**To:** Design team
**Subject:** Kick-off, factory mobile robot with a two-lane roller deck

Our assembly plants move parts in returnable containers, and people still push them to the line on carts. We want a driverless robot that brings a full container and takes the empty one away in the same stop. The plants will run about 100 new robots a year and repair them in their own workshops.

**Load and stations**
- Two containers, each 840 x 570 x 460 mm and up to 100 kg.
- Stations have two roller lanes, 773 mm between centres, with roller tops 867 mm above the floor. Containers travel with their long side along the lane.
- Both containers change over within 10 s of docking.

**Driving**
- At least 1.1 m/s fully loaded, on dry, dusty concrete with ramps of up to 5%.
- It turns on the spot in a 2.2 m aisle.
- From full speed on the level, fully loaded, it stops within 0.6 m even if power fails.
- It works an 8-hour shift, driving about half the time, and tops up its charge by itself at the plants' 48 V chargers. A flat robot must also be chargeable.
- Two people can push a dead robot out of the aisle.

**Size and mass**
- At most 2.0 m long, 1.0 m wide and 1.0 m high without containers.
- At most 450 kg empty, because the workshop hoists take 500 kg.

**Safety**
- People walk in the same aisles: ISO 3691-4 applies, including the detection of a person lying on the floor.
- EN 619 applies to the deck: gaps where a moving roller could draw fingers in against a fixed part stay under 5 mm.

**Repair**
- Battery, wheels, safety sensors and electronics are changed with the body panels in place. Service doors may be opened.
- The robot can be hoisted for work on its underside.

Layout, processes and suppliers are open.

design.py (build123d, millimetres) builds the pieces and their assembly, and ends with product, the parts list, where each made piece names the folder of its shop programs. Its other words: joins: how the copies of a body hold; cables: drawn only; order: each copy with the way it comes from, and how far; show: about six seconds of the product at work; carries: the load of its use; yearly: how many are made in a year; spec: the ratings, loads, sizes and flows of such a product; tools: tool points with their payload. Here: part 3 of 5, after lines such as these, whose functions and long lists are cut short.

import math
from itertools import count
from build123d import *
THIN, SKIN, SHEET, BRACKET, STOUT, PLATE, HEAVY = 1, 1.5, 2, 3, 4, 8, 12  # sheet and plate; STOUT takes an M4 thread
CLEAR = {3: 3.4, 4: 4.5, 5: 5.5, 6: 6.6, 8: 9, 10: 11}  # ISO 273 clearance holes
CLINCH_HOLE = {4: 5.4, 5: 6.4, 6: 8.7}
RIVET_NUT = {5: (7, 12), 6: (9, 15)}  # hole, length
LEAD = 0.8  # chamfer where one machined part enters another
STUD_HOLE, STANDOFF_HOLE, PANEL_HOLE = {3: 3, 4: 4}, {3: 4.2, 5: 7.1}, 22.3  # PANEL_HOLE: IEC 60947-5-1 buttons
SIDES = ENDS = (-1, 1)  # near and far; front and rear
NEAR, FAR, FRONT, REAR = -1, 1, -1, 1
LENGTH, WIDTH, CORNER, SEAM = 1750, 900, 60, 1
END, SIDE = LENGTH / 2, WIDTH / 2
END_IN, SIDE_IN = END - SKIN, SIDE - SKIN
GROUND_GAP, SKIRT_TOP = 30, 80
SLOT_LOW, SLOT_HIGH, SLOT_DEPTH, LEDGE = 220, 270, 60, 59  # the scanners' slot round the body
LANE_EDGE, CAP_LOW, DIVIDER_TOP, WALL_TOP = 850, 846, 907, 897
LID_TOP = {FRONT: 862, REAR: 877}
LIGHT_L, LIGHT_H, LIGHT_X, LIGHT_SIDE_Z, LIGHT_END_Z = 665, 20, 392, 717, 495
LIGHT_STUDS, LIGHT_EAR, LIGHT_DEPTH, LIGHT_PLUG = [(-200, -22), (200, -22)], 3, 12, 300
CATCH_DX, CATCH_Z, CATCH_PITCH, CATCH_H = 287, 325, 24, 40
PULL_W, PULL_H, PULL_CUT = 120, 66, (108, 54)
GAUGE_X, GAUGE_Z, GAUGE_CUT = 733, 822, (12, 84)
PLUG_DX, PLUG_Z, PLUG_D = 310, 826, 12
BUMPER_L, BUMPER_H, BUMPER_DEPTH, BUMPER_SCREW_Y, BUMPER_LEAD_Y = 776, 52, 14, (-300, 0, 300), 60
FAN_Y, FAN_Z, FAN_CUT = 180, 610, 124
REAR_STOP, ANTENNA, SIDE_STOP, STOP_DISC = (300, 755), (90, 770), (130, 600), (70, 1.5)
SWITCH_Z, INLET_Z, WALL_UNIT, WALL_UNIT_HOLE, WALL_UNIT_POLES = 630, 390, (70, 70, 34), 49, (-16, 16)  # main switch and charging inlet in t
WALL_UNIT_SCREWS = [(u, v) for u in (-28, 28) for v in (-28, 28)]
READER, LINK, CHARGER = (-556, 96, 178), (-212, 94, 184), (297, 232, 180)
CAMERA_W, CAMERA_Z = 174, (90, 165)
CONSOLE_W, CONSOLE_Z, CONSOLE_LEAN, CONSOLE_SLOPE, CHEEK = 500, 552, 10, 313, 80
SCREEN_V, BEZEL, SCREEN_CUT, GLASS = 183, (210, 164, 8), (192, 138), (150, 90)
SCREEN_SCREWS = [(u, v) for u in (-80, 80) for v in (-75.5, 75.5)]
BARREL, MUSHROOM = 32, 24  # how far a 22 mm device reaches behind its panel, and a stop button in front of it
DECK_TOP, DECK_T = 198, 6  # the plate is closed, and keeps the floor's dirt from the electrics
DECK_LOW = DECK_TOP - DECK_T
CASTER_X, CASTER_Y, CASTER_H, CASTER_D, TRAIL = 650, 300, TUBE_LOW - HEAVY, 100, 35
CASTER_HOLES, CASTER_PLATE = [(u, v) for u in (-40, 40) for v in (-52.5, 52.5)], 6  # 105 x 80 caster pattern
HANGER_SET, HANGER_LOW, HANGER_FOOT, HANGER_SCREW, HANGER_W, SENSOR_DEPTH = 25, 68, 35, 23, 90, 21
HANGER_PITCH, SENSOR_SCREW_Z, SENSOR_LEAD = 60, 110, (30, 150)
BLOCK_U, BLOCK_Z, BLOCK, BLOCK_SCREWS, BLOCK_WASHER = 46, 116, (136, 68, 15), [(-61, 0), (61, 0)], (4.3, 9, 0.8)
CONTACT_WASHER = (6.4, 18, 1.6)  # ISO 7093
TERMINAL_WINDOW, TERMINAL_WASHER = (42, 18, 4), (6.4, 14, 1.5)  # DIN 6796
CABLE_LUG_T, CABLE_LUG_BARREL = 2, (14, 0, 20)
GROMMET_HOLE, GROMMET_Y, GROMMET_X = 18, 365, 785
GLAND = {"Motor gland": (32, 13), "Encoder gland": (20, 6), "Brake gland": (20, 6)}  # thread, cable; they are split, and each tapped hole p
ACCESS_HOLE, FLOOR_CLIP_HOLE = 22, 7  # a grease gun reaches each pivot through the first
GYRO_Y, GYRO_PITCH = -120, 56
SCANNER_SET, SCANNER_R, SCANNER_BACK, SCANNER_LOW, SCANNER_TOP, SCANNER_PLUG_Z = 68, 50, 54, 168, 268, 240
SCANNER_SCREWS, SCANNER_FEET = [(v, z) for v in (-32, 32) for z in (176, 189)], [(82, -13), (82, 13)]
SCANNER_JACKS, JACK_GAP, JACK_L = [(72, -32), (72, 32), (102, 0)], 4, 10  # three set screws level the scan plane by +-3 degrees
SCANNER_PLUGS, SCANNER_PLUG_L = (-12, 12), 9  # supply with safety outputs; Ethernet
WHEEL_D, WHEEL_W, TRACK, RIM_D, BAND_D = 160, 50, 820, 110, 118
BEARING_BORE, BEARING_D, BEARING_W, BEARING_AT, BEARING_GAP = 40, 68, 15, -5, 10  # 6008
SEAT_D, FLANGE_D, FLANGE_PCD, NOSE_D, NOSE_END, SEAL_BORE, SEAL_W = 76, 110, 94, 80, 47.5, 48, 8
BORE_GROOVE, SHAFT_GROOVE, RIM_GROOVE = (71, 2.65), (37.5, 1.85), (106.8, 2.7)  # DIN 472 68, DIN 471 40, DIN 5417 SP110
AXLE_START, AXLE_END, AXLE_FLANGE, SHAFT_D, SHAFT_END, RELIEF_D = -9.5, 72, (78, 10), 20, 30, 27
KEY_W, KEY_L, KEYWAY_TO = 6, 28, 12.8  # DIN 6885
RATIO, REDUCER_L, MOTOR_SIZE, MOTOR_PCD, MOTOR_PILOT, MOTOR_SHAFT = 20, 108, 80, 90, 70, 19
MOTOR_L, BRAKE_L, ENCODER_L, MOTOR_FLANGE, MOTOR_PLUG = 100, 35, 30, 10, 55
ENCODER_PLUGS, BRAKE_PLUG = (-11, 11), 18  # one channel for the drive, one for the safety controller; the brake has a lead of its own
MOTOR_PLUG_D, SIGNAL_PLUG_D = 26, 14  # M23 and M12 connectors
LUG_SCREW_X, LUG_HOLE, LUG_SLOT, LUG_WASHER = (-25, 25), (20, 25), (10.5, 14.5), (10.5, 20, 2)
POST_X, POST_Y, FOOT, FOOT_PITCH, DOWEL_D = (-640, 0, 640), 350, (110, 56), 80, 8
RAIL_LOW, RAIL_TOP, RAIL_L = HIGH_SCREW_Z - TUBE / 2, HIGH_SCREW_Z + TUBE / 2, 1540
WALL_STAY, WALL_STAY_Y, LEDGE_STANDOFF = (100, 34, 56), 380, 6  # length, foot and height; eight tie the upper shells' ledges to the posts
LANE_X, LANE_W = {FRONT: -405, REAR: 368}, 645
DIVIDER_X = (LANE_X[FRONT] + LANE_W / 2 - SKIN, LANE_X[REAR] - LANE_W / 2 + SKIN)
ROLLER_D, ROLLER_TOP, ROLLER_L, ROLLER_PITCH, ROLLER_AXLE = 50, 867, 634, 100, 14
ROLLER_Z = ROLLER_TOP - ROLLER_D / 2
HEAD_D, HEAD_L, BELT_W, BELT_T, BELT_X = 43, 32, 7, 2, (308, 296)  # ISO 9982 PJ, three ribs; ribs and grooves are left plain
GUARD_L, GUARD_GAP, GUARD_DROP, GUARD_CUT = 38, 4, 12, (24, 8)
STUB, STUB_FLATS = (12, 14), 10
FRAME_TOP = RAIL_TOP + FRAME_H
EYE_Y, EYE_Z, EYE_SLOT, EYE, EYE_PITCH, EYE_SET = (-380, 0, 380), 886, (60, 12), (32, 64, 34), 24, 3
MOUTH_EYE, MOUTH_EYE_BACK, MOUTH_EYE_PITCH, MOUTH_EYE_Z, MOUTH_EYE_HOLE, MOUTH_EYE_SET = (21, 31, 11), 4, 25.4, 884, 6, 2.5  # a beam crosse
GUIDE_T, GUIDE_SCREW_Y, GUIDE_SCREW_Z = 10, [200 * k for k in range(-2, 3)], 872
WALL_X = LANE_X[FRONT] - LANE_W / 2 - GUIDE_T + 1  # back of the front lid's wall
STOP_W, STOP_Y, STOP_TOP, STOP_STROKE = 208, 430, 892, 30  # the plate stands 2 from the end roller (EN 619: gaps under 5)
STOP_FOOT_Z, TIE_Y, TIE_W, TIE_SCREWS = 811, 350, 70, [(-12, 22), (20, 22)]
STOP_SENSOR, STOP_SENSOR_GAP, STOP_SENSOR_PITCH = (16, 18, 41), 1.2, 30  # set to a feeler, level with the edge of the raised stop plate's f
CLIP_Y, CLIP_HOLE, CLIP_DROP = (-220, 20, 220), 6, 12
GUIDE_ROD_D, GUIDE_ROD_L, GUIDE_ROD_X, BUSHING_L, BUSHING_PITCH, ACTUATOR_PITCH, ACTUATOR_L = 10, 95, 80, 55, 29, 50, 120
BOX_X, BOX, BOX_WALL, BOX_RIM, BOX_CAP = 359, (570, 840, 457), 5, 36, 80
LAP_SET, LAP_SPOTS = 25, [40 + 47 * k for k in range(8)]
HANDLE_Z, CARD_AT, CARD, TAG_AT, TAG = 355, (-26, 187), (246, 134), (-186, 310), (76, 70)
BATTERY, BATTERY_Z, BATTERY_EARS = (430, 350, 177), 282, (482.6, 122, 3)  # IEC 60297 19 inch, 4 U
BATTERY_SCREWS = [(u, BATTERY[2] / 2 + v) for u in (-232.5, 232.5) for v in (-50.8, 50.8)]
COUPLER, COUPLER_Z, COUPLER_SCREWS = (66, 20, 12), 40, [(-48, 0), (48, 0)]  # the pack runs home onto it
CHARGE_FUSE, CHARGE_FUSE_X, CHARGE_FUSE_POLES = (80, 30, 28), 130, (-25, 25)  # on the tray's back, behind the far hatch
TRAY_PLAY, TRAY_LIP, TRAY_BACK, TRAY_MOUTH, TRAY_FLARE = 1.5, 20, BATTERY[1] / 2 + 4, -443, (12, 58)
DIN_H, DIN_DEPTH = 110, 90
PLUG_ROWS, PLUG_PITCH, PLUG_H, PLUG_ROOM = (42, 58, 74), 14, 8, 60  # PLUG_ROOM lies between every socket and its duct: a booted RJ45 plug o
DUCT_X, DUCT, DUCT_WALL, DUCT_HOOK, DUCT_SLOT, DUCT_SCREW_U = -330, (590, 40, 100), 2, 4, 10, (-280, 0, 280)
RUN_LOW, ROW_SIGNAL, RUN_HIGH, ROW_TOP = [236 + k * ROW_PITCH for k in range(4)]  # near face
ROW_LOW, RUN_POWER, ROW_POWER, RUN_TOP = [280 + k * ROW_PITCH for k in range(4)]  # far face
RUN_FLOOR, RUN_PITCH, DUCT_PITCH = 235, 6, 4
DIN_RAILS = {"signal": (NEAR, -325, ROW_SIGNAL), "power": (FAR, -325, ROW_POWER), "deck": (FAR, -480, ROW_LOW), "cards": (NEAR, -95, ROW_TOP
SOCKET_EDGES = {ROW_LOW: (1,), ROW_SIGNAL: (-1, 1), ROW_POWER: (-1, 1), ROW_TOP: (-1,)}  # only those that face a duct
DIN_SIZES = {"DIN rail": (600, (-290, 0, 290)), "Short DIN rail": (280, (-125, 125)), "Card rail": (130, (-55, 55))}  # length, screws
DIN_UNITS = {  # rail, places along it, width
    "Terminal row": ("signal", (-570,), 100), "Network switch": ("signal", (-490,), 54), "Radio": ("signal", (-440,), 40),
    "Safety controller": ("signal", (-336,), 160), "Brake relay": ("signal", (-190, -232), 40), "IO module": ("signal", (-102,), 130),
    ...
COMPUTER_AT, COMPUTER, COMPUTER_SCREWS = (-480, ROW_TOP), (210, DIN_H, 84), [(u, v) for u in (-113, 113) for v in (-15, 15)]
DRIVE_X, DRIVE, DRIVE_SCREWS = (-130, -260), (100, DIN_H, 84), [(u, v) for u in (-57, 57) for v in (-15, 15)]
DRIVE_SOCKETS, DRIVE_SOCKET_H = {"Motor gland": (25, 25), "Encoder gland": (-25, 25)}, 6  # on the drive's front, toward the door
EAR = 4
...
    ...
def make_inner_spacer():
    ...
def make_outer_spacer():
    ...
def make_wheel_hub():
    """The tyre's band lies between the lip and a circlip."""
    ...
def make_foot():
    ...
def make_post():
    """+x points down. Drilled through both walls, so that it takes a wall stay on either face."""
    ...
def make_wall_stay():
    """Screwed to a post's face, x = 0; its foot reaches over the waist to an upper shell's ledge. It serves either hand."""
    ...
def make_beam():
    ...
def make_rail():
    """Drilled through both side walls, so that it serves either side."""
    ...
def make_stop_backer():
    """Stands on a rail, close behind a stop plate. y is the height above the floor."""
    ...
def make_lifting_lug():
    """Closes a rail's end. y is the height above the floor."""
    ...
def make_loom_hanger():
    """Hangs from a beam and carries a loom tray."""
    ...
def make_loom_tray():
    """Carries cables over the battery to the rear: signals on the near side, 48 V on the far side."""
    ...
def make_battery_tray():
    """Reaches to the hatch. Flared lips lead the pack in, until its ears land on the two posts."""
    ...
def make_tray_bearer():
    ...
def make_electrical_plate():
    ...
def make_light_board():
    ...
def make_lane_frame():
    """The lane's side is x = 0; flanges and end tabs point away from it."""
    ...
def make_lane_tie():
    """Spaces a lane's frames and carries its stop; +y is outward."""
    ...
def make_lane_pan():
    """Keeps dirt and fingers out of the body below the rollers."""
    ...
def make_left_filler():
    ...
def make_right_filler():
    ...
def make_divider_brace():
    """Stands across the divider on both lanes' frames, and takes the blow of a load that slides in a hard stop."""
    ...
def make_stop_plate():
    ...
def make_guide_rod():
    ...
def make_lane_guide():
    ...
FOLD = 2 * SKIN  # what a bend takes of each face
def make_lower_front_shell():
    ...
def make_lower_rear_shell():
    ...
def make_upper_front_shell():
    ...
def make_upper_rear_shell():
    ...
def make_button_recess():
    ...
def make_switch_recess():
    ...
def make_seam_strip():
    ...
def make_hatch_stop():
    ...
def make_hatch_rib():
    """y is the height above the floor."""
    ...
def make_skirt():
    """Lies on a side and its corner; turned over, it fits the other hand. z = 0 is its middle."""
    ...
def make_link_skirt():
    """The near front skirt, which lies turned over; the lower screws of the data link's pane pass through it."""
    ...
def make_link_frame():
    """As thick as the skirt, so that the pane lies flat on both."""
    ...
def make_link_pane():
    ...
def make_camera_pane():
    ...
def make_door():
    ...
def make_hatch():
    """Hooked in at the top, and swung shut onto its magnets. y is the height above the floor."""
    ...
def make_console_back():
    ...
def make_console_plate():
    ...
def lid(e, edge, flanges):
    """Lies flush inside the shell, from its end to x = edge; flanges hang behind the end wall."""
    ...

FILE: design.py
def make_front_lid():
    low, y, reach = LID_TOP[FRONT] - SKIN, SIDE_IN - 0.5, SIDE - CORNER - 5
    recess = (LID_TOP[FRONT] - CONSOLE_Z) * math.tan(math.radians(CONSOLE_LEAN)) + SKIN + 0.5
    with BuildPart() as part:
        lid(FRONT, WALL_X - FOLD, [(s * (CONSOLE_W / 2 + 10), s * reach) for s in SIDES])
        bent("y", -y, y, [(WALL_X - 10, low), (WALL_X, low), (WALL_X, WALL_TOP)], SKIN)
        window("z", low, LID_TOP[FRONT], 2 * recess, CONSOLE_W + 1, 1, [(-END, 0)])
        window("x", WALL_X - SKIN, WALL_X, *EYE_SLOT, 5, [(y, EYE_Z) for y in EYE_Y])
        window("x", WALL_X - SKIN, WALL_X, 7, 4, 1.5, [(y, GUIDE_SCREW_Z) for y in GUIDE_SCREW_Y])  # the guide grows with warmth
    return part.part


def make_rear_lid():
    x, top, y, reach = LANE_X[REAR] + LANE_W / 2, LID_TOP[REAR], SIDE_IN - 0.5, SIDE - CORNER - 5
    with BuildPart() as part:
        lid(REAR, x + FOLD, [(-reach, reach)])
        bent("y", -y, y, [(x, FRAME_TOP + 0.5), (x, top), (x + 10, top)], -SKIN)
    return part.part


def make_divider_cover():
    a, b = DIVIDER_X
    low = ROLLER_Z + ROLLER_AXLE / 2 + 3
    with BuildPart() as part:
        bent("y", -SIDE_IN, SIDE_IN, [(a, low), (a, DIVIDER_TOP), (b, DIVIDER_TOP), (b, low)], -SKIN)
        window("x", a, b, *EYE_SLOT, 5, [(y, EYE_Z) for y in EYE_Y])
        holes("x", a, b, MOUTH_EYE_HOLE, [(s * (SIDE_IN - MOUTH_EYE_SET - MOUTH_EYE[2] / 2), MOUTH_EYE_Z) for s in SIDES])
        holes("z", DIVIDER_TOP - SKIN, DIVIDER_TOP, CLEAR[4], xy(each(AT["Divider brace"], BRACE_TOP_HOLES)))
    return part.part


def make_divider_cap():
    z, h = span(CAP_LOW + 0.5, DIVIDER_TOP)
    with BuildPart() as part:
        slab("z", -SKIN, 0, CAP_W, h, FOLD, [(0, z)])
        holes("z", -SKIN, 0, CLEAR[4], CAP_SCREWS)
    return part.part


def make_mouth_strip():
    """Welded under the divider cover's top, and carries two mouth sensors on its outer face, z = 0. y is the height above the floor."""
    x, low, top = CAP_W / 2 - SKIN - 2, MOUTH_EYE_Z - MOUTH_EYE[1] / 2 - 4, DIVIDER_TOP - SKIN
    with BuildPart() as part:
        bent("x", -x, x, [(low, 0), (top, 0), (top, -20)], -BRACKET)
        holes("z", -BRACKET, 0, 3, [p for e in ENDS for p in shifted(MOUTH_EYE_SCREWS, e * MOUTH_EYE_X, MOUTH_EYE_Z)])
    return part.part


# ================================================================ standard parts
CAP_HEAD = {3: (5.5, 2.5), 4: (7, 3), 5: (8.5, 4), 6: (10, 5), 8: (13, 6), 10: (16, 8)}  # across, key
BUTTON_HEAD = {3: (5.7, 2), 4: (7.6, 2.5), 5: (9.5, 3), 6: (10.5, 4), 8: (14, 5)}


def hexagon(a, b, flats, mode=Mode.ADD):
    prism("z", a, b, circle_of(6, flats / math.cos(math.pi / 6)), mode)


def make_screw(name):
    """ISO 4762 or ISO 7380, by its name in SCREWS."""
    standard, size = SCREWS[name].split(" M")
    d, length = map(int, size.split("x"))
    (across_head, key), tip = (CAP_HEAD if standard == "ISO4762" else BUTTON_HEAD)[d], min(0.12 * d, 0.6)
    r, h = across_head / 2, d if standard == "ISO4762" else 0.55 * d
    head = [(r, 0.9 * h), (r - 0.1 * h, h)] if standard == "ISO4762" else [(r, 0.15 * h), (0.9 * r, 0.4 * h), (0.7 * r, 0.72 * h), (0.41 * r, h)]
    with BuildPart() as part:
        turned([(0, -length), (d / 2 - tip, -length), (d / 2, tip - length), (d / 2, 0), (r, 0), *head, (0, h)])
        hexagon(0.45 * h, h, key, CUT)
    return part.part


def make_jack_screw():
    """ISO 4026 M6."""
    with BuildPart() as part:
        turned([(0, -JACK_L), (2.4, -JACK_L), (3, 0.6 - JACK_L), (3, 0), (0, 0)])
        hexagon(-3.9, 0, 3, CUT)
    return part.part


def make_guide_screw():
    with BuildPart() as part:
        turned([(0, -9.5), (0.35, -9.5), (1.75, -6.7), (1.75, 0), (3.3, 0), (3.3, 1.7), (2.25, 2.9), (0, 2.9)])
    return part.part


def make_nut(d, flats, h):
    with BuildPart() as part:
        hexagon(0, h, flats)
        holes("z", 0, h, d)
    return part.part


def make_lock_nut(d):
    flats, collar = {3: (5.5, 4.8), 4: (7, 6.2)}[d]
    with BuildPart() as part:
        hexagon(0, 0.8 * d, flats)
        boss("z", 0, d + 1, collar)
        holes("z", 0, d + 1, d)
    return part.part


def make_clinch_nut(d):
    body, h = {4: (7.9, 2), 5: (8.7, 2), 6: (11, 4)}[d]
    with BuildPart() as part:
        boss("z", 0, h, body)
        boss("z", -0.9, 0, CLINCH_HOLE[d])
        holes("z", -0.9, h, d)
    return part.part


def make_rivet_nut(d):
    hole, length = RIVET_NUT[d]
    with BuildPart() as part:  # without the bulge that forms behind the wall
        boss("z", -length, 0, hole)
        holes("z", -length, 0, d)
    return part.part


def make_grease_nipple():
    with BuildPart() as part:
        hexagon(0, 3, 7)
        turned([(0, -5.5), (3, -5.5), (3, 3), (2.4, 3), (2.4, 6), (3.25, 7.5), (2, 10), (0, 10)])
        holes("z", -5.5, 10, 2)
    return part.part


def make_cable_clip(hole, behind, height, bore):
    r, top = hole / 2, height + bore / 2 + 2.5
    with BuildPart() as part:
        turned([(0, 0), (r - 0.05, 0), (r - 0.05, -behind), (r + 0.4, -behind), (r - 1, -behind - 4), (0, -behind - 4)])
        slab("y", -4, 4, bore + 5, top, 3, [(0, top / 2)])
        holes("y", -4, 4, bore, [(0, height)])
    return part.part


def make_gland(d, cable):
    """Two halves that close round a lead with its plugs on; they are drawn joined along one side of the split."""
    with BuildPart() as part:
        boss("z", -DECK_T - 2, 0, d)
        hexagon(0, 4, d + 3)
        turned([(0, 4), (d / 2 + 1, 4), (d / 2 + 1, 16), (cable / 2 + 1.5, 21), (0, 21)])
        holes("z", -DECK_T - 2, 21, cable + 0.2)
        window("z", -DECK_T - 2, 21, d, 0.2, at=[(d / 2, 0)])
    return part.part


def make_cable_lug():
    """z = 0 lies on the contact; the barrel stands up from the palm."""
    u, v, h = CABLE_LUG_BARREL
    with BuildPart() as part:
        slab("z", 0, CABLE_LUG_T, u + 12, 14, 4, [(u / 2 - 1, v)])
        boss("z", 0, h, 8, [(u, v)])
        holes("z", 0, CABLE_LUG_T, 6.4)
    return part.part


def make_pin(d, length, c):
    with BuildPart() as part:
        turned([(0, 0), (d / 2 - c, 0), (d / 2, c), (d / 2, length - c), (d / 2 - c, length), (0, length)])
    return part.part


def make_stud(d, length):
    tip = 0.12 * d
    with BuildPart() as part:
        turned([(0, 0), (d / 2, 0), (d / 2, length - tip), (d / 2 - tip, length), (0, length)])
    return part.part


def make_spacer(length):
    """Hexagon spacer, M4 male and female."""
    with BuildPart() as part:
        hexagon(0, length, 7)
        boss("z", -6, 0, 4)
        holes("z", length - 9, length, 4)
    return part.part


def make_circlip(bore, outside, t):
    with BuildPart() as part:
        boss("z", 0, t, outside)
        holes("z", 0, t, bore)
        window("z", 0, t, outside, 5, at=[(outside / 2, 0)])
    return part.part


def make_o_ring():
    with BuildPart() as part:
        Torus(MOTOR_PILOT / 2 + 1, 1)
    return part.part

def make_lip_seal():
    i, o = SEAL_BORE / 2, BEARING_D / 2
    with BuildPart() as part:
        turned([(o, 0), (o, SEAL_W), (i + 2, SEAL_W), (i, 2.5), (i, 2), (i + 2, 1), (i + 4, SEAL_W - 2), (o - 2, SEAL_W - 2), (o - 2, 0)])
    return part.part


def make_grommet():
    r = GROMMET_HOLE / 2
    with BuildPart() as part:
        turned([(r - 2.5, -DECK_T - 1.5), (r + 0.3, -DECK_T - 1.5), (r + 1.2, -DECK_T), (r, -DECK_T), (r, 0), (r + 3, 0), (r + 3, 2), (r - 2.5, 2)])
    return part.part


def make_plug(d, head, behind):
    """Snap-in blanking plug."""
    r = d / 2
    with BuildPart() as part:
        turned([(0, 0), (r - 1, 0), (r - 1, -behind - 4), (r - 0.3, -behind - 4), (r + 0.4, -behind), (r - 0.05, -behind), (r - 0.05, 0), (head / 2, 0), (head / 2 - 0.8, 1.5), (0, 1.5)])
    return part.part


def make_hub_cap():
    r = RELIEF_D / 2
    with BuildPart() as part:
        turned([(0, 0), (r - 2, 0), (r - 2, -8), (r - 0.5, -8), (r + 0.4, -7), (r + 0.4, 0), (r + 2, 0), (r + 1, 2), (0, 2)])
    return part.part


# ================================================================ bought units of the running gear
def make_tyre():
    with BuildPart() as part:
        turned([(BAND_D / 2, 0), (WHEEL_D / 2 - 8, 0), (WHEEL_D / 2, 3, 3), (WHEEL_D / 2, WHEEL_W - 3, 3), (WHEEL_D / 2 - 8, WHEEL_W), (BAND_D / 2, WHEEL_W)])
    return part.part


def make_tyre_band():
    return sleeve(RIM_D, BAND_D, WHEEL_W, LEAD)


def make_reducer_housing():
    adapter = 30 - REDUCER_L
    with BuildPart() as part:
        turned([(0, 2), (SEAT_FIT / 2, 2), (SEAT_FIT / 2, 0), (FLANGE_D / 2, 0), (FLANGE_D / 2, -14), (MOTOR_SIZE / 2, -14), (MOTOR_SIZE / 2, adapter), (0, adapter)])
        slab("z", -REDUCER_L, adapter, MOTOR_SIZE, MOTOR_SIZE, 6)
        turned([(0, 2), (17.5, 2), (17.5, -10), (30, -10), (30, -74), (20, -74), (20, 3.2 - REDUCER_L), (MOTOR_PILOT / 2, 3.2 - REDUCER_L),
                (MOTOR_PILOT / 2, 1.55 - REDUCER_L), (MOTOR_PILOT / 2 + 2.7, 1.55 - REDUCER_L), (MOTOR_PILOT / 2 + 2.7, -REDUCER_L), (0, -REDUCER_L)], CUT)
        holes("z", -14, 0, 8, circle_of(6, FLANGE_PCD))
        holes("z", -REDUCER_L, 14 - REDUCER_L, 6, circle_of(4, MOTOR_PCD, 45))
    return part.part


def keyseat(shaft):
    window("x", shaft / 2 - KEY_SUNK, shaft, KEY_W, KEY_L, KEY_W / 2 - 0.01, [(0, KEY_AT)])


def make_reducer_output():
    with BuildPart() as part:
        turned([(0, -40), (29, -40), (29, -10.1), (17.45, -10.1), (17.45, 2), (SHAFT_D / 2 - 0.01, 2), (SHAFT_D / 2 - 0.01, 37), (SHAFT_D / 2 - 1, 38), (0, 38)])
        keyseat(SHAFT_D)
    return part.part


def make_key():
    with BuildPart() as part:
        slab("z", 0, KEY_W, KEY_L, KEY_W, KEY_W / 2 - 0.01)
    return part.part


def make_reducer_input():
    with BuildPart() as part:
        turned([(MOTOR_SHAFT / 2, 4 - REDUCER_L), (19.95, 4 - REDUCER_L), (19.95, -73.9), (29, -73.9), (29, -56), (8, -56), (8, -40.1), (0, -40.1), (0, 40 - REDUCER_L), (MOTOR_SHAFT / 2, 40 - REDUCER_L)])
        window("z", -REDUCER_L, 40 - REDUCER_L, MOTOR_SHAFT / 2 + 2.8, KEY_W, at=[(MOTOR_SHAFT / 4 + 1.4, 0)])
    return part.part


MOTOR_R = MOTOR_SIZE / 2 - 1


def make_motor_stator():
    with BuildPart() as part:
        slab("z", -MOTOR_FLANGE, 0, MOTOR_SIZE, MOTOR_SIZE, 6)
        boss("z", 0, 3, MOTOR_PILOT - 0.02)
        boss("z", -MOTOR_L, 0, 2 * MOTOR_R)
        boss("x", 0, MOTOR_PLUG, MOTOR_PLUG_D, [(0, 18 - MOTOR_L)])
        turned([(0, 3), (10.05, 3), (10.05, -12), (23, -12), (23, 12 - MOTOR_L), (7.55, 12 - MOTOR_L), (7.55, -MOTOR_L), (0, -MOTOR_L)], CUT)
        holes("z", -MOTOR_FLANGE, 0, CLEAR[6], circle_of(4, MOTOR_PCD, 45))
    return part.part


def make_motor_rotor():
    """Shaft, magnets, brake disc and the encoder's magnet."""
    shaft, disc, end = MOTOR_SHAFT / 2 - 0.01, -MOTOR_L - 12, -MOTOR_L - BRAKE_L
    with BuildPart() as part:
        turned([(0, 38), (shaft - 0.5, 38), (shaft, 37.5), (shaft, 3), (10, 3), (10, -12.1), (22.3, -12.1), (22.3, 12.1 - MOTOR_L), (7.5, 12.1 - MOTOR_L),
                (7.5, disc + 5), (28, disc + 5), (28, disc), (7.5, disc), (7.5, end - 4), (15, end - 4), (15, end - 10), (0, end - 10)])
        keyseat(MOTOR_SHAFT)
    return part.part


def make_motor_brake():
    with BuildPart() as part:
        turned([(MOTOR_R, 0), (MOTOR_R, -BRAKE_L), (8, -BRAKE_L), (8, -12.3), (29, -12.3), (29, -6.7), (8, -6.7), (8, 0)])
        boss("x", 27, MOTOR_PLUG, SIGNAL_PLUG_D, [(BRAKE_PLUG, -BRAKE_L / 2)])
    return part.part


def make_motor_encoder():
    with BuildPart() as part:
        turned([(0, -ENCODER_L), (MOTOR_R - 3, -ENCODER_L, 5), (MOTOR_R - 3, 0), (18, 0), (18, -11), (0, -11)])
        boss("x", 20, MOTOR_PLUG, SIGNAL_PLUG_D, [(v, -ENCODER_L / 2) for v in ENCODER_PLUGS])
    return part.part


def make_caster_plate():
    low = CASTER_H - CASTER_PLATE
    with BuildPart() as part:
        slab("z", low, CASTER_H, 110, 135, 10)
        turned([(0, low), (42, low), (42, low - 10), (10, low - 10), (10, low - 26.1), (16, low - 26.1), (16, low - 30), (0, low - 30)])
        holes("z", low, CASTER_H, CLEAR[10], CASTER_HOLES)
    return part.part


def make_caster_fork():
    top, z = CASTER_H - CASTER_PLATE - 10, CASTER_D / 2
    with BuildPart() as part:
        boss("z", top - 10, top, 84)
        slab("z", top - 16, top - 10, 80, 74, 4, [(2, 0)])
        for s in SIDES:
            prism("y", s * 32, s * 37, [(-32, top - 16), (TRAIL - 10, z - 16, 10), (TRAIL + 16, z - 16, 12), (38, top - 16)])
        boss("y", -37, 37, 12, [(TRAIL, z)])
        holes("z", top - 16, top, 20.1)
    return part.part


def make_caster_wheels():
    r = CASTER_D / 2
    half = [(15, 6), (r, 6, 4), (r, 30, 4), (36, 30), (34, 26), (15, 26), (15, 31.9), (6.05, 31.9)]
    with BuildPart() as part:
        turned(half + [(p[0], -p[1], *p[2:]) for p in half[::-1]])
    return part.part


# ================================================================ bought units of the deck
def make_roller_tube():
    r, z, bore, head = ROLLER_D / 2, ROLLER_L / 2, ROLLER_AXLE / 2 + 0.05, HEAD_D / 2
    with BuildPart() as part:
        turned([(bore, -z), (r, -z, 2), (r, z - HEAD_L - 3), (head, z - HEAD_L), (head, z - 2), (head + 1, z - 2), (head + 1, z),
                (bore, z), (bore, z - 75), (r - 1.5, z - 75), (r - 1.5, 18 - z), (bore, 18 - z)])
    return part.part


def roller_axle():
    boss("z", -LANE_W / 2, LANE_W / 2, ROLLER_AXLE)
    for e in ENDS:
        boss("z", e * (ROLLER_L / 2 + 0.2), e * LANE_W / 2, ROLLER_AXLE + 3)


def make_roller_axle():
    with BuildPart() as part:
        roller_axle()
        for e in ENDS:
            holes("z", e * LANE_W / 2, e * (LANE_W / 2 - 18), 8)
    return part.part


def make_roller_motor():
    with BuildPart() as part:
        roller_axle()
        boss("z", -60, ROLLER_L / 2 - 80, ROLLER_D - 5)
        boss("z", -LANE_W / 2 - STUB[1], LANE_W / 2 + STUB[1], STUB[0])
        for e in ENDS:
            window("z", e * LANE_W / 2, e * (LANE_W / 2 + STUB[1]), STUB[0], 2, at=[(0, s * (STUB_FLATS / 2 + 1)) for s in SIDES])
    return part.part


def make_belt():
    with BuildPart() as part:
        with BuildSketch(Plane.XY.offset(-BELT_W / 2)), Locations((0, ROLLER_PITCH / 2)):
            SlotCenterToCenter(ROLLER_PITCH, HEAD_D + 2 * BELT_T, rotation=90)
            SlotCenterToCenter(ROLLER_PITCH, HEAD_D, rotation=90, mode=CUT)
        extrude(amount=BELT_W)
    return part.part


def make_finger_guard():
    """Fills a belt's loop up to both heads (EN 619: gaps under 5). z = 0 is the lane frame's web."""
    w, h = GUARD_CUT[0] - 0.4, GUARD_CUT[1] - 0.4
    with BuildPart() as part:
        slab("z", SKIN + 1, GUARD_L, ROLLER_PITCH - 36, HEAD_D - 3, at=[(0, GUARD_DROP)])  # the divider's cover passes behind it
        holes("z", 0, GUARD_L, HEAD_D + 2 * GUARD_GAP, [(e * ROLLER_PITCH / 2, GUARD_DROP) for e in ENDS])
        slab("z", 0, SKIN + 1, w + 10, h + 8)
        slab("z", -STOUT - 6, 0, w, h, 1)
        barbs(w, h, STOUT)
    return part.part


def make_linear_bushing():
    with BuildPart() as part:
        slab("z", 0, 6, 40, 25, 12)
        boss("z", 0, BUSHING_L, 19)
        holes("z", 0, BUSHING_L, GUIDE_ROD_D + 0.08)
        holes("z", 0, 6, CLEAR[4], [(k * BUSHING_PITCH / 2, 0) for k in ENDS])
    return part.part


ACTUATOR_PLUG = 25


def make_actuator_case():
    """Hangs under the tie; +z points down."""
    with BuildPart() as part:
        slab("z", 0, 6, ACTUATOR_PITCH + 12, 34, 4)
        slab("z", 0, ACTUATOR_L, 34, 34, 5)
        boss("y", -ACTUATOR_PLUG, 0, 9, [(0, CLIP_DROP)])
        holes("z", 0, 10, 10.1)
        holes("z", 10, 20 + STOP_STROKE, 16.2)
        holes("z", 0, 6, CLEAR[4], ACTUATOR_SCREWS)
    return part.part


def make_actuator_rod():
    tip = RAIL_TOP - STOP_FOOT_Z
    with BuildPart() as part:
        boss("z", tip, 10, 10)
        boss("z", 10, 20, 16)
        holes("z", tip, tip + 12, 5)
    return part.part


def make_lane_sensor():
    w, length, h = EYE
    with BuildPart() as part:
        slab("z", 0, h, w, length, 2, [(w / 2 + EYE_SET, 0)])
        holes("z", 0, h, CLEAR[3], EYE_SCREWS)
        holes("z", 5, h, 9, EYE_SCREWS)
    return part.part


STOP_SENSOR_PLUG = 10


def make_stop_sensor():
    """Stands on the tie, and faces the edge of the stop plate's foot at -x; its plug hangs through the tie."""
    w, length, h = STOP_SENSOR
    with BuildPart() as part:
        slab("z", 0, 6, w, STOP_SENSOR_PITCH + 12, 3)
        slab("z", 0, h, w, length, 2)
        holes("x", -w / 2, 0.3 - w / 2, 10, [(0, h - 7)])  # the sensing face
        boss("z", -STOUT - CLIP_DROP - 5, 0, STOP_SENSOR_PLUG)
        holes("z", 0, 6, CLEAR[4], STOP_SENSOR_SCREWS)
    return part.part


def make_mouth_sensor():
    """Screwed to a mouth strip from outside, and looks along +x."""
    length, h, t = MOUTH_EYE
    lens = length - MOUTH_EYE_BACK
    with BuildPart() as part:
        slab("z", 0, t, length, h, 2, [(lens - length / 2, 0)])
        holes("x", lens - 0.5, lens, MOUTH_EYE_HOLE, [(0, t / 2)])
        holes("z", 0, t, CLEAR[3], MOUTH_EYE_SCREWS)
    return part.part


def make_container():
    w, length, h = BOX
    with BuildPart() as part:
        slab("z", 0, h, w, length, 6)
        for e in ENDS:  # welded laps
            slab("z", 0, h - BOX_RIM, 4, 34, at=[(e * w / 2, e * (length / 2 - LAP_SET))])
            holes("x", e * (w / 2 + 0.5), e * (w / 2 + 2), 16, [(e * (length / 2 - LAP_SET), z) for z in LAP_SPOTS])
        window("z", BOX_WALL, h, w - 2 * BOX_WALL, length - 2 * BOX_WALL, 2)
    return part.part


def make_container_rim():
    w, length, h = BOX
    with BuildPart() as part:
        slab("z", h - BOX_RIM, h + 2, w + 5, length + 5, 8.5)
        window("z", h - BOX_RIM, h, w, length, 6)
        window("z", h, h + 2, w - 16, length - 16, 2)
        for s in SIDES:  # rivets
            boss("y", s * (length / 2 + 1), s * (length / 2 + 4), 9, [(e * 60, h - BOX_RIM / 2) for e in ENDS])
            boss("x", s * (w / 2 + 1), s * (w / 2 + 4), 9, [(e * 150, h - BOX_RIM / 2) for e in ENDS])
    return part.part


def make_container_corner():
    """The origin is the top corner of the container; it lies toward +x and +y."""
    with BuildPart() as part:
        prism("z", -BOX_RIM - 2, 10, [(-5, -5, 9), (BOX_CAP, -5), (BOX_CAP, 14), (14, 14), (14, BOX_CAP), (-5, BOX_CAP)])
        prism("z", -BOX_RIM - 2, 2, [(-2.5, -2.5, 8.5), (BOX_CAP, -2.5), (BOX_CAP, BOX_CAP), (-2.5, BOX_CAP)], CUT)
        for axis in "xy":  # rivets
            boss(axis, -6.5, -4, 9, [(u, -BOX_RIM / 2 + 4) for u in (35, 62)])
    return part.part


def make_rope_handle():
    r, d = 68, 10
    with BuildPart() as part:
        with BuildSketch(Plane.XZ) as section, Locations((r, d / 2 + 1)):
            Circle(d / 2)
        revolve(section.sketch.rotate(Axis.Z, 135), Axis.Z, 270)
        boss("z", 0, d + 2, d + 4, circle_of(4, 2 * r, 45)[:2])
    return part.part


def make_card_frame(w, h):
    with BuildPart() as part:
        slab("z", 0, 2, w, h, 3)
        window("z", 0, 2, w - 12, h - 12)
    return part.part


def make_pane(w, h, t):
    with BuildPart() as part:
        slab("z", 0, t, w, h)
    return part.part


# ================================================================ bought sensors, switches and fittings
def make_scanner_body():
    """+x points inward. A column behind the hood carries the plugs."""
    r = SCANNER_R
    with BuildPart() as part:
        prism("z", SCANNER_LOW, SLOT_LOW - 2, [(-r, -r, r - 0.5), (SCANNER_BACK, -r, 4), (SCANNER_BACK, r, 4), (-r, r, r - 0.5)])
        slab("z", SLOT_LOW - 2, SCANNER_TOP - 10, 3, 60, at=[(SCANNER_BACK - 1.5, 0)])
        boss("x", SCANNER_BACK, SCANNER_BACK + SCANNER_PLUG_L, 15, [(v, SCANNER_PLUG_Z) for v in SCANNER_PLUGS])
        holes("x", SCANNER_BACK - 10, SCANNER_BACK, 5, SCANNER_SCREWS)
        window("x", -r, 8 - r, 60, 14, at=[(0, SLOT_LOW - 12)])
    return part.part


def make_scanner_display():
    with BuildPart() as part:
        slab("x", 3 - SCANNER_R, 8 - SCANNER_R, 54, 14, at=[(0, SLOT_LOW - 12)])
    return part.part


def make_scanner_hood():
    with BuildPart() as part:
        turned([(0, SLOT_LOW - 2), (SCANNER_R - 5, SLOT_LOW - 2), (SCANNER_R, SCANNER_TOP - 6), (SCANNER_R, SCANNER_TOP), (0, SCANNER_TOP)])
    return part.part


def hung_sensor(w, low, high):
    """A housing on a hanger, with sunk screws and a plug behind; it comes out through its opening. y is the height above the floor."""
    z, h = span(low, high)
    slab("z", 0, SENSOR_DEPTH, w, h, 4, [(0, z)])
    boss("z", -8, 0, 12, [SENSOR_LEAD])
    holes("z", 0, SENSOR_DEPTH, CLEAR[4], SENSOR_SCREWS)
    holes("z", 5, SENSOR_DEPTH, 10, SENSOR_SCREWS)


def make_code_reader():
    with BuildPart() as part:
        hung_sensor(80, 90, 165)
        holes("z", SENSOR_DEPTH - 4, SENSOR_DEPTH, 30, [(0, 138)])
    return part.part


def make_data_link():
    with BuildPart() as part:
        hung_sensor(LINK[1] - 4, SKIRT_TOP + 2, LINK[2] - 2)
    return part.part


def make_dock_sensor():
    with BuildPart() as part:
        hung_sensor(80, 90, 170)
        holes("z", SENSOR_DEPTH - 2, SENSOR_DEPTH, 14, [(u, 148) for u in (-15, 15)])
    return part.part


def make_camera():
    with BuildPart() as part:
        hung_sensor(CAMERA_W - 4, CAMERA_Z[0] + 2, CAMERA_Z[1] - 2)
        holes("z", SENSOR_DEPTH - 1, SENSOR_DEPTH, 14, [(u, 140) for u in (-48, 0, 48)])
    return part.part


def make_gyro():
    with BuildPart() as part:
        slab("z", 0, EAR, GYRO_PITCH + 14, 40, 4)
        slab("z", 0, 24, GYRO_PITCH - 16, 40, 4)
        holes("z", 0, EAR, CLEAR[5], [(e * GYRO_PITCH / 2, 0) for e in ENDS])
    return part.part


def make_earthing_strap():
    """Trails on the floor."""
    with BuildPart() as part:
        bent("y", -12.5, 12.5, [(-14, DECK_LOW), (20, DECK_LOW), (20, 30), (46, 2.1)], -BRACKET, 8)
        holes("z", DECK_LOW - BRACKET, DECK_LOW, CLEAR[5])
    return part.part


def make_bumper():
    h = BUMPER_H / 2
    with BuildPart() as part:
        prism("x", -BUMPER_L / 2, BUMPER_L / 2, [(1 - h, 0), (1 + h, 0), (1 + h, BUMPER_DEPTH, 6), (1 - h, BUMPER_DEPTH, 6)])
        holes("z", 0, 9, 5, [(u, 0) for u in BUMPER_SCREW_Y])
        boss("z", -6, 0, 9, [(-BUMPER_LEAD_Y, 0)])
    return part.part


LENS_FLANGE = (LIGHT_L + 4, LIGHT_H + 3)


def make_light_housing():
    """z = 0 is the shell's inner face. It has a plug at each end, so that it serves either hand."""
    with BuildPart() as part:
        slab("z", -LIGHT_DEPTH, 0, LIGHT_L + 10, LIGHT_H + 6)
        slab("z", -LIGHT_EAR, 0, 20, 24, 4, shifted(LIGHT_STUDS, 0, 3))
        boss("z", -LIGHT_DEPTH - 6, 0, 10, [(e * LIGHT_PLUG, 0) for e in ENDS])
        window("z", -SKIN, 0, *LENS_FLANGE)
        holes("z", -LIGHT_EAR, 0, CLEAR[4], LIGHT_STUDS)
    return part.part


def make_light_lens():
    with BuildPart() as part:
        slab("z", -SKIN, 0, *LENS_FLANGE)
        slab("z", 0, SKIN + 1, LIGHT_L - 0.8, LIGHT_H - 0.8, 4)
    return part.part


def snap_in(flange, cut, proud, depth):
    w, h = cut[0] - 0.4, cut[1] - 0.4
    slab("z", 0, proud, *flange, 3)
    slab("z", -depth, 0, w, h, 2)
    barbs(w, h, SKIN)


def make_pull():
    with BuildPart() as part:
        snap_in((PULL_W, PULL_H), PULL_CUT, 2.5, 20)
        window("z", -18, 2.5, PULL_W - 36, 32, 5, [(0, -6)])
        window("z", -18, -3, PULL_W - 36, 44, 5)
    return part.part


def make_gauge():
    with BuildPart() as part:
        snap_in((GAUGE_CUT[0] + 4, GAUGE_CUT[1] + 6), GAUGE_CUT, 1.5, 10)
    return part.part


def make_fan():
    with BuildPart() as part:
        snap_in((150, 150), (FAN_CUT, FAN_CUT), 7, 48)
        holes("z", -48, 1, FAN_CUT - 10)
        window("z", 1, 7, FAN_CUT - 4, 6, at=[(0, 12 * k) for k in range(-4, 5)])
        boss("z", -48, -20, 44)
        slab("z", -48, -45, FAN_CUT - 6, 8)
        slab("z", -48, -45, 8, FAN_CUT - 6)
    return part.part


def wall_unit():
    """A case behind a recess, with two poles on its back. z = 0 is the back of the recess's floor."""
    w, h, depth = WALL_UNIT
    slab("z", -depth, 0, w, h, 5)
    boss("z", -depth - 12, 0, 14, [(u, 0) for u in WALL_UNIT_POLES])
    boss("z", 0, 8, WALL_UNIT_HOLE - 1)
    holes("z", -10, 0, 4, WALL_UNIT_SCREWS)


def make_main_switch():
    with BuildPart() as part:
        wall_unit()
        slab("z", 8, 26, 12, 44, 4)
        holes("x", -6, 6, 7, [(12, 17)])  # for a padlock
    return part.part


def make_charge_inlet():
    with BuildPart() as part:
        wall_unit()
        turned([(0, 8), (23, 8), (23, 18, 3), (0, 18)])
        slab("z", 18, 24, 30, 6, 2)
    return part.part


def make_catch():
    """+x points to the hatch. The foot is screwed behind the shell; the magnet lies wholly behind the hatch."""
    with BuildPart() as part:
        slab("z", 0, 8, 26, CATCH_H - 4, 3, [(3, 0)])
        slab("z", 0, 12, 28, CATCH_H, 2, [(26, 0)])
        holes("z", 0, 8, 4, CATCH_SCREWS)
    return part.part


def barrel():
    boss("z", -14, 0, 22)
    slab("z", -BARREL, -14, 16, 14)


def make_button():
    with BuildPart() as part:
        barrel()
        turned([(0, 0), (15, 0), (14, 6), (11.5, 6), (11.5, 8, 1), (0, 8)])
    return part.part


def make_stop_button():
    with BuildPart() as part:
        barrel()
        turned([(0, 0), (15, 0), (15, 8), (10, 8), (10, 14), (20, 14), (20, MUSHROOM - 2, 5), (0, MUSHROOM)])
    return part.part


def make_stop_collar():
    with BuildPart() as part:
        slab("z", 0, 6, 62, 66, 3)
        window("z", 1.5, 6, 54, 58, 3)
        holes("z", 0, 1.5, PANEL_HOLE)
    return part.part


def make_key_switch():
    with BuildPart() as part:
        barrel()
        turned([(0, 0), (15, 0), (14, 9), (0, 9)])
        slab("x", -1.5, 1.5, 22, 22, 6, [(0, 18)])
    return part.part


def make_service_socket():
    with BuildPart() as part:
        barrel()
        slab("z", 0, 12, 36, 50, 6)
    return part.part


def make_sounder():
    with BuildPart() as part:
        barrel()
        boss("z", 0, 3, 30)
        holes("z", -2, 3, 3, circle_of(6, 13) + [(0, 0)])
    return part.part


def make_antenna():
    with BuildPart() as part:
        barrel()
        turned([(0, 0), (24, 0), (22, 7, 4), (0, 7)])
    return part.part


SCREEN_DEPTH = 38


def make_screen():
    with BuildPart() as part:
        slab("z", 0, BEZEL[2], *BEZEL[:2], 5)
        slab("z", -SCREEN_DEPTH, 0, SCREEN_CUT[0] - 2, SCREEN_CUT[1] - 2, 2)
        window("z", BEZEL[2] - 1.5, BEZEL[2], *GLASS)
        holes("z", BEZEL[2] - 1, BEZEL[2], 6, [(0, GLASS[1] / 2 + 20)])  # power lamp
        holes("z", 0, 7.2, 3, SCREEN_SCREWS)
    return part.part


def make_screen_hinge():
    with BuildPart() as part:
        slab("z", 0, BEZEL[2] + 2, 24, 10, 2, [(0, 5)])
        boss("x", -12, 12, 10, [(6, BEZEL[2] + 2)])
    return part.part


# ================================================================ bought electrics
def make_battery():
    w, length, h = BATTERY
    front = -length / 2
    with BuildPart() as part:
        slab("y", front, -front, w, h, 3, [(0, h / 2)])
        slab("y", front - BATTERY_EARS[2], front, *BATTERY_EARS[:2], 3, [(0, h / 2)])
        for u in (-170, 170):  # handles
            slab("x", u - 5, u + 5, 80, 110, 10, [(front, h / 2)])
            window("x", u - 5, u + 5, 27, 90, 5, [(front - BATTERY_EARS[2] - 13.5, h / 2)])
        window("y", -front - COUPLER[2], -front, COUPLER[0] + 1, COUPLER[1] + 1, 3, [(0, COUPLER_Z)])
        holes("y", front - BATTERY_EARS[2], front, 7.1, BATTERY_SCREWS)
    return part.part


def make_battery_coupler():
    """z = 0 is the back of the tray. The tapered nose floats in its flange, and finds the pack's socket."""
    w, h, reach = COUPLER
    tip = BATTERY[1] / 2 - reach - TRAY_BACK - SHEET
    with BuildPart() as part:
        slab("z", tip, 24, w, h, 3)
        chamfer(part.edges().group_by(Axis.Z)[0], 2.5)
        slab("z", 0, EAR, 2 * COUPLER_SCREWS[1][0] + 16, h + 12, 4)
        holes("z", 0, EAR, CLEAR[4], COUPLER_SCREWS)
    return part.part


def make_charge_fuse():
    w, h, depth = CHARGE_FUSE
    with BuildPart() as part:
        slab("z", 0, depth, w, h, 4)
        slab("z", 0, EAR, 2 * COUPLER_SCREWS[1][0] + 16, h, 4)
        boss("z", depth, depth + 6, 12, [(u, 0) for u in CHARGE_FUSE_POLES])
        holes("z", 0, EAR, CLEAR[4], COUPLER_SCREWS)
    return part.part


def make_din_rail(length, screws):
    """EN 60715, 35 x 7.5."""
    with BuildPart() as part:
        bent("x", -length / 2, length / 2, [(-17.5, 6.5), (-13.5, 6.5), (-13.5, 0), (13.5, 0), (13.5, 6.5), (17.5, 6.5)], 1, 0.5)
        holes("z", 0, 1, CLEAR[4], [(u, 0) for u in screws])
    return part.part


def make_duct():
    """Its slots are open at the top, so a lead is laid in with its plugs on; the hooked ends of its fingers keep it there."""
    (length, w, depth), t = DUCT, DUCT_WALL
    half = [(w / 2, 0), (w / 2, depth), (w / 2 - DUCT_HOOK, depth), (w / 2 - DUCT_HOOK, depth - t), (w / 2 - t, depth - t), (w / 2 - t, t)]
    with BuildPart() as part:
        prism("x", -length / 2, length / 2, half + [(-y, z) for y, z in half[::-1]])
        window("z", 20, depth, DUCT_SLOT, w, at=[(u, 0) for u in DUCT_SLOTS])
        holes("z", 0, t, CLEAR[4], [(u, 0) for u in DUCT_SCREW_U])
    return part.part


def plug_rows(w, row):
    slab("x", 3 - w / 2, w / 2 - 3, PLUG_H, 12, at=[(up * (DIN_H + PLUG_H) / 2, z) for up in SOCKET_EDGES[row] for z in PLUG_ROWS])


def make_din_unit(name):
    rail, _, w = DIN_UNITS[name]
    with BuildPart() as part:
        slab("x", -w / 2, w / 2, DIN_H, DIN_DEPTH - 7.5, 3, [(0, (DIN_DEPTH + 7.5) / 2)])
        plug_rows(w, DIN_RAILS[rail][2])
        slab("z", DIN_DEPTH, DIN_DEPTH + 6, w - 8, 45, 2)
        for s in SIDES:  # the clip on the rail
            prism("x", -w / 2, w / 2, [(s * 17.5, 7.5), (s * 17.5, 6.5), (s * 16.9, 6.5), (s * 18.2, 3), (s * 19.2, 3), (s * 19.2, 7.5)])
    return part.part


def finned_unit(size, screws, row, fins_to):
    w, h, depth = size
    v, fin_l = span(4 - h / 2, fins_to)
    slab("z", 0, depth, w, h, 3)
    slab("z", 0, EAR, 2 * screws[-1][0] + 12, h, 3)
    slab("z", depth, depth + 12, 3, fin_l, at=[(u, v) for u in range(10 - w // 2, w // 2, 10)])
    plug_rows(w, row)
    holes("z", 0, EAR, CLEAR[4], screws)


def make_computer():
    with BuildPart() as part:
        finned_unit(COMPUTER, COMPUTER_SCREWS, ROW_TOP, DIN_H / 2 - 4)
    return part.part


def make_servo_drive():
    with BuildPart() as part:
        finned_unit(DRIVE, DRIVE_SCREWS, ROW_LOW, 0)
        for d, at in zip((MOTOR_PLUG_D, SIGNAL_PLUG_D), DRIVE_SOCKETS.values()):
            boss("z", DRIVE[2], DRIVE[2] + DRIVE_SOCKET_H, d, [at])
    return part.part

def copies(piece, name):
    return [p * piece for p in AT[name]]


if __name__ == "__main__":
    assembly = Compound(children=[
        make_chassis_plate(),  # Chassis plate-1
        *copies(make_side_bar(), "Side bar"),  # Side bar
        *copies(make_end_bar(), "End bar"),  # End bar
        *copies(make_cross_tube(), "Cross tube"),  # Cross tube
        *copies(make_long_tube(), "Long tube"),  # Long tube
        *copies(make_caster_pad(), "Caster pad"),  # Caster pad
        *copies(make_pivot_lug(), "Pivot lug"),  # Pivot lug
        *copies(make_short_waist(), "Short waist"),  # Short waist
        *copies(make_long_waist(), "Long waist"),  # Long waist
        *copies(make_end_waist(), "End waist"),  # End waist
        *copies(make_arch_plate(), "Arch plate"),  # Arch plate
        *copies(make_hanger(), "Hanger"),  # Hanger
        *copies(make_charge_hanger(), "Charge hanger"),  # Charge hanger
        *copies(make_charge_block(), "Charge block"),  # Charge block
        *copies(make_charge_contact(), "Charge contact"),  # Charge contact
        *copies(make_scanner_bracket(), "Scanner bracket"),  # Scanner bracket
        *copies(make_swing_arm(), "Swing arm"),  # Swing arm
        *copies(make_pivot_boss(), "Pivot boss"),  # Pivot boss
        *copies(make_spring_seat(), "Spring seat"),  # Spring seat
        *copies(make_pivot_bush(), "Pivot bush"),  # Pivot bush
        *copies(make_pivot_pin(), "Pivot pin"),  # Pivot pin
        *copies(make_keeper(), "Keeper"),  # Keeper
        *copies(make_spring_rod(), "Spring rod"),  # Spring rod
        *copies(make_spring(), "Spring"),  # Spring
        *copies(make_stop_ring(), "Stop ring"),  # Stop ring
        *copies(make_bearing_housing(), "Bearing housing"),  # Bearing housing
        *copies(make_axle(), "Axle"),  # Axle
        *copies(make_inner_spacer(), "Inner spacer"),  # Inner spacer
        *copies(make_outer_spacer(), "Outer spacer"),  # Outer spacer
        *copies(make_wheel_hub(), "Wheel hub"),  # Wheel hub
        *copies(make_foot(), "Foot"),  # Foot
        *copies(make_post(), "Post"),  # Post
        *copies(make_wall_stay(), "Wall stay"),  # Wall stay
        *copies(make_beam(), "Beam"),  # Beam
        *copies(make_rail(), "Rail"),  # Rail
        *copies(make_stop_backer(), "Stop backer"),  # Stop backer
        *copies(make_lifting_lug(), "Lifting lug"),  # Lifting lug
        *copies(make_loom_hanger(), "Loom hanger"),  # Loom hanger
        *copies(make_loom_tray(), "Loom tray"),  # Loom tray
        *copies(make_battery_tray(), "Battery tray"),  # Battery tray
        *copies(make_tray_bearer(), "Tray bearer"),  # Tray bearer
        make_electrical_plate(),  # Electrical plate-1
        *copies(make_light_board(), "Light board"),  # Light board
        *copies(make_lane_frame(), "Lane frame"),  # Lane frame
        *copies(make_lane_tie(), "Lane tie"),  # Lane tie
        *copies(make_lane_pan(), "Lane pan"),  # Lane pan
        *copies(make_left_filler(), "Left filler"),  # Left filler
        *copies(make_right_filler(), "Right filler"),  # Right filler
        *copies(make_divider_brace(), "Divider brace"),  # Divider brace
        *copies(make_stop_plate(), "Stop plate"),  # Stop plate
        *copies(make_guide_rod(), "Guide rod"),  # Guide rod
        *copies(make_lane_guide(), "Lane guide"),  # Lane guide
        make_lower_front_shell(),  # Lower front shell-1
        make_lower_rear_shell(),  # Lower rear shell-1
        make_upper_front_shell(),  # Upper front shell-1
        make_upper_rear_shell(),  # Upper rear shell-1
        *copies(make_button_recess(), "Button recess"),  # Button recess
        *copies(make_switch_recess(), "Switch recess"),  # Switch recess
        *copies(make_seam_strip(), "Seam strip"),  # Seam strip
        *copies(make_hatch_stop(), "Hatch stop"),  # Hatch stop
        *copies(make_hatch_rib(), "Hatch rib"),  # Hatch rib
        *copies(make_skirt(), "Skirt"),  # Skirt
        *copies(make_link_skirt(), "Link skirt"),  # Link skirt
        *copies(make_link_frame(), "Link frame"),  # Link frame
        *copies(make_link_pane(), "Link pane"),  # Link pane
        *copies(make_camera_pane(), "Camera pane"),  # Camera pane
        *copies(make_door(), "Door"),  # Door
        *copies(make_hatch(), "Hatch"),  # Hatch
        *copies(make_console_back(), "Console back"),  # Console back
        *copies(make_console_plate(), "Console plate"),  # Console plate
        make_front_lid(),  # Front lid-1
        make_rear_lid(),  # Rear lid-1
        make_divider_cover(),  # Divider cover-1
        *copies(make_divider_cap(), "Divider cap"),  # Divider cap
        *copies(make_mouth_strip(), "Mouth strip"),  # Mouth strip
        *copies(make_tyre(), "Tyre"),  # Tyre
        *copies(make_tyre_band(), "Tyre band"),  # Tyre band
        *copies(make_reducer_housing(), "Reducer housing"),  # Reducer housing
        *copies(make_reducer_input(), "Reducer input"),  # Reducer input
        *copies(make_reducer_output(), "Reducer output"),  # Reducer output
        *copies(make_key(), "Key"),  # Key
        *copies(make_motor_stator(), "Motor stator"),  # Motor stator
        *copies(make_motor_rotor(), "Motor rotor"),  # Motor rotor
        *copies(make_motor_brake(), "Motor brake"),  # Motor brake
        *copies(make_motor_encoder(), "Motor encoder"),  # Motor encoder
        *copies(make_lip_seal(), "Lip seal"),  # Lip seal
        *copies(make_hub_cap(), "Hub cap"),  # Hub cap
        *copies(make_caster_plate(), "Caster plate"),  # Caster plate
        *copies(make_caster_fork(), "Caster fork"),  # Caster fork
        *copies(make_caster_wheels(), "Caster wheels"),  # Caster wheels
        *copies(make_roller_tube(), "Roller tube"),  # Roller tube
        *copies(make_roller_axle(), "Roller axle"),  # Roller axle
        *copies(make_roller_motor(), "Roller motor"),  # Roller motor
        *copies(make_belt(), "Belt"),  # Belt
        *copies(make_finger_guard(), "Finger guard"),  # Finger guard
        *copies(make_linear_bushing(), "Linear bushing"),  # Linear bushing
        *copies(make_actuator_case(), "Actuator case"),  # Actuator case
        *copies(make_actuator_rod(), "Actuator rod"),  # Actuator rod
        *copies(make_lane_sensor(), "Lane sensor"),  # Lane sensor
        *copies(make_stop_sensor(), "Stop sensor"),  # Stop sensor
        *copies(make_mouth_sensor(), "Mouth sensor"),  # Mouth sensor
        *copies(make_scanner_body(), "Scanner body"),  # Scanner body
        *copies(make_scanner_hood(), "Scanner hood"),  # Scanner hood
        *copies(make_scanner_display(), "Scanner display"),  # Scanner display
        *copies(make_code_reader(), "Code reader"),  # Code reader
        *copies(make_data_link(), "Data link"),  # Data link
        *copies(make_camera(), "Camera"),  # Camera
        *copies(make_dock_sensor(), "Dock sensor"),  # Dock sensor
        *copies(make_gyro(), "Gyro"),  # Gyro
        *copies(make_earthing_strap(), "Earthing strap"),  # Earthing strap
        *copies(make_bumper(), "Bumper"),  # Bumper
        *copies(make_light_housing(), "Light housing"),  # Light housing
        *copies(make_light_lens(), "Light lens"),  # Light lens
        *copies(make_pull(), "Pull"),  # Pull
        *copies(make_catch(), "Catch"),  # Catch
        *copies(make_fan(), "Fan"),  # Fan
        *copies(make_antenna(), "Antenna"),  # Antenna
        *copies(make_stop_button(), "Stop button"),  # Stop button
        *copies(ring(PANEL_HOLE, *STOP_DISC), "Stop disc"),  # Stop disc
        *copies(make_stop_collar(), "Stop collar"),  # Stop collar
        *copies(make_key_switch(), "Key switch"),  # Key switch
        *copies(make_main_switch(), "Main switch"),  # Main switch
        *copies(make_charge_inlet(), "Charge inlet"),  # Charge inlet
        *copies(make_service_socket(), "Service socket"),  # Service socket
        *copies(make_sounder(), "Sounder"),  # Sounder
        *copies(make_screen(), "Screen"),  # Screen
        *copies(make_screen_hinge(), "Screen hinge"),  # Screen hinge
        *copies(make_battery(), "Battery"),  # Battery
        *copies(make_battery_coupler(), "Battery coupler"),  # Battery coupler
        *copies(make_charge_fuse(), "Charge fuse"),  # Charge fuse
        *copies(make_din_rail(*DIN_SIZES["DIN rail"]), "DIN rail"),  # DIN rail
        *copies(make_din_rail(*DIN_SIZES["Short DIN rail"]), "Short DIN rail"),  # Short DIN rail
        *copies(make_din_rail(*DIN_SIZES["Card rail"]), "Card rail"),  # Card rail
        *copies(make_duct(), "Duct"),  # Duct
        *copies(make_computer(), "Computer"),  # Computer
        *copies(make_servo_drive(), "Servo drive"),  # Servo drive
        *copies(make_grommet(), "Grommet"),  # Grommet
        *copies(make_cable_clip(CLIP_HOLE, SKIN, CLIP_DROP, 9), "Cable clip"),  # Cable clip
        *copies(make_cable_clip(FLOOR_CLIP_HOLE, DECK_T, RUN_FLOOR - DECK_TOP, 24), "Floor clip"),  # Floor clip
        *copies(make_gland(*GLAND["Motor gland"]), "Motor gland"),  # Motor gland
        *copies(make_gland(*GLAND["Encoder gland"]), "Encoder gland"),  # Encoder gland
        *copies(make_gland(*GLAND["Brake gland"]), "Brake gland"),  # Brake gland
        *copies(make_cable_lug(), "Cable lug"),  # Cable lug
        *copies(make_grease_nipple(), "Grease nipple"),  # Grease nipple
        *copies(make_guide_screw(), "Guide screw"),  # Guide screw
        *copies(make_jack_screw(), "Jack screw"),  # Jack screw
        *copies(make_container(), "Container"),  # Container
        *copies(make_container_rim(), "Container rim"),  # Container rim
        *copies(make_container_corner(), "Container corner"),  # Container corner
        *copies(make_rope_handle(), "Rope handle"),  # Rope handle
        *copies(make_roller_tube(), "Motor roller tube"),  # Motor roller tube
        *copies(make_o_ring(), "Motor seal"),  # Motor seal
        *copies(make_gauge(), "Charge gauge"),  # Charge gauge
        *copies(sleeve(BEARING_BORE, 49, BEARING_W, 0.6), "Bearing inner ring"),  # Bearing inner ring
        *copies(sleeve(49.1, BEARING_D, BEARING_W, 0.6), "Bearing outer ring"),  # Bearing outer ring
        *copies(make_circlip(61, BORE_GROOVE[0], 2.5), "Bore circlip"),  # Bore circlip
        *copies(make_circlip(RIM_GROOVE[0], 116.6, 2.46), "Rim circlip"),  # Rim circlip
        *copies(make_circlip(SHAFT_GROOVE[0], 47, 1.75), "Shaft circlip"),  # Shaft circlip
        *copies(make_plug(PLUG_D, 15, SKIN), "Blanking plug"),  # Blanking plug
        *copies(make_plug(ACCESS_HOLE, 26, DECK_T), "Access plug"),  # Access plug
        *copies(make_button(), "Start button"),  # Start button
        *copies(make_button(), "Halt button"),  # Halt button
        *copies(make_button(), "Reset button"),  # Reset button
        *copies(make_pane(*GLASS, 1), "Screen glass"),  # Screen glass
        *copies(make_card_frame(*CARD), "Card frame"),  # Card frame
        *copies(make_pane(CARD[0] - 12, CARD[1] - 12, 1), "Card pocket"),  # Card pocket
        *copies(make_card_frame(*TAG), "Tag frame"),  # Tag frame
        *copies(make_din_unit("Terminal row"), "Terminal row"),  # Terminal row
        *copies(make_din_unit("Network switch"), "Network switch"),  # Network switch
        *copies(make_din_unit("Radio"), "Radio"),  # Radio
        *copies(make_din_unit("Safety controller"), "Safety controller"),  # Safety controller
        *copies(make_din_unit("IO module"), "IO module"),  # IO module
        *copies(make_din_unit("Roller card"), "Roller card"),  # Roller card
        *copies(make_din_unit("Converter"), "Converter"),  # Converter
        *copies(make_din_unit("Fuse block"), "Fuse block"),  # Fuse block
        *copies(make_din_unit("Contactor"), "Contactor"),  # Contactor
        *copies(make_din_unit("Breaker"), "Breaker"),  # Breaker
        *copies(make_din_unit("Minus bar"), "Minus bar"),  # Minus bar
        *copies(make_din_unit("Fuse holder"), "Fuse holder"),  # Fuse holder
        *copies(make_din_unit("Plus bar"), "Plus bar"),  # Plus bar
        *copies(make_din_unit("Precharge relay"), "Precharge relay"),  # Precharge relay
        *copies(make_din_unit("Deck contactor"), "Deck contactor"),  # Deck contactor
        *copies(make_din_unit("Stop driver"), "Stop driver"),  # Stop driver
        *copies(make_din_unit("Brake unit"), "Brake unit"),  # Brake unit
        *copies(make_din_unit("Brake relay"), "Brake relay"),  # Brake relay
        *copies(ring(*BLOCK_WASHER), "Block washer"),  # Block washer
        *copies(ring(*CONTACT_WASHER), "Contact washer"),  # Contact washer
        *copies(ring(*TERMINAL_WASHER), "Terminal washer"),  # Terminal washer
        *copies(ring(*LUG_WASHER), "Lug washer"),  # Lug washer
        *copies(ring(8.4, 24, 2), "Rod washer"),  # Rod washer
        *copies(make_pin(DOWEL_D, 16, 0.8), "Dowel"),  # Dowel
        *copies(ring(3, STANDOFF_HOLE[3], STANDOFF), "Standoff"),  # Standoff
        *copies(ring(5, STANDOFF_HOLE[5], LEDGE_STANDOFF), "Ledge standoff"),  # Ledge standoff
        *copies(make_spacer(SPACER_L), "Short spacer"),  # Short spacer
        *copies(make_stud(4, 10), "Skirt stud"),  # Skirt stud
        *copies(make_stud(4, 10), "Light stud"),  # Light stud
        *copies(make_lock_nut(4), "Skirt nut"),  # Skirt nut
        *copies(make_lock_nut(4), "Light nut"),  # Light nut
        *copies(make_nut(12, 18, 6), "Roller nut"),  # Roller nut
        *copies(make_nut(22, 27, 5), "Panel nut"),  # Panel nut
        *copies(make_rivet_nut(5), "Small rivet nut"),  # Small rivet nut

        *copies(make_rivet_nut(6), "Large rivet nut"),  # Large rivet nut
        *copies(make_clinch_nut(6), "Tie nut"),  # Tie nut
        *copies(make_clinch_nut(6), "Battery nut"),  # Battery nut
        *copies(make_clinch_nut(4), "Plate nut"),  # Plate nut
        *copies(make_clinch_nut(4), "Link nut"),  # Link nut
        *copies(make_clinch_nut(4), "Lid nut"),  # Lid nut
        *copies(make_clinch_nut(4), "Door nut"),  # Door nut
        *copies(make_clinch_nut(4), "Console nut"),  # Console nut
        *copies(make_clinch_nut(4), "Loom nut"),  # Loom nut
        *copies(make_clinch_nut(4), "Pane nut"),  # Pane nut
        *copies(make_clinch_nut(4), "Corner nut"),  # Corner nut
        *copies(make_clinch_nut(4), "Coupler nut"),  # Coupler nut
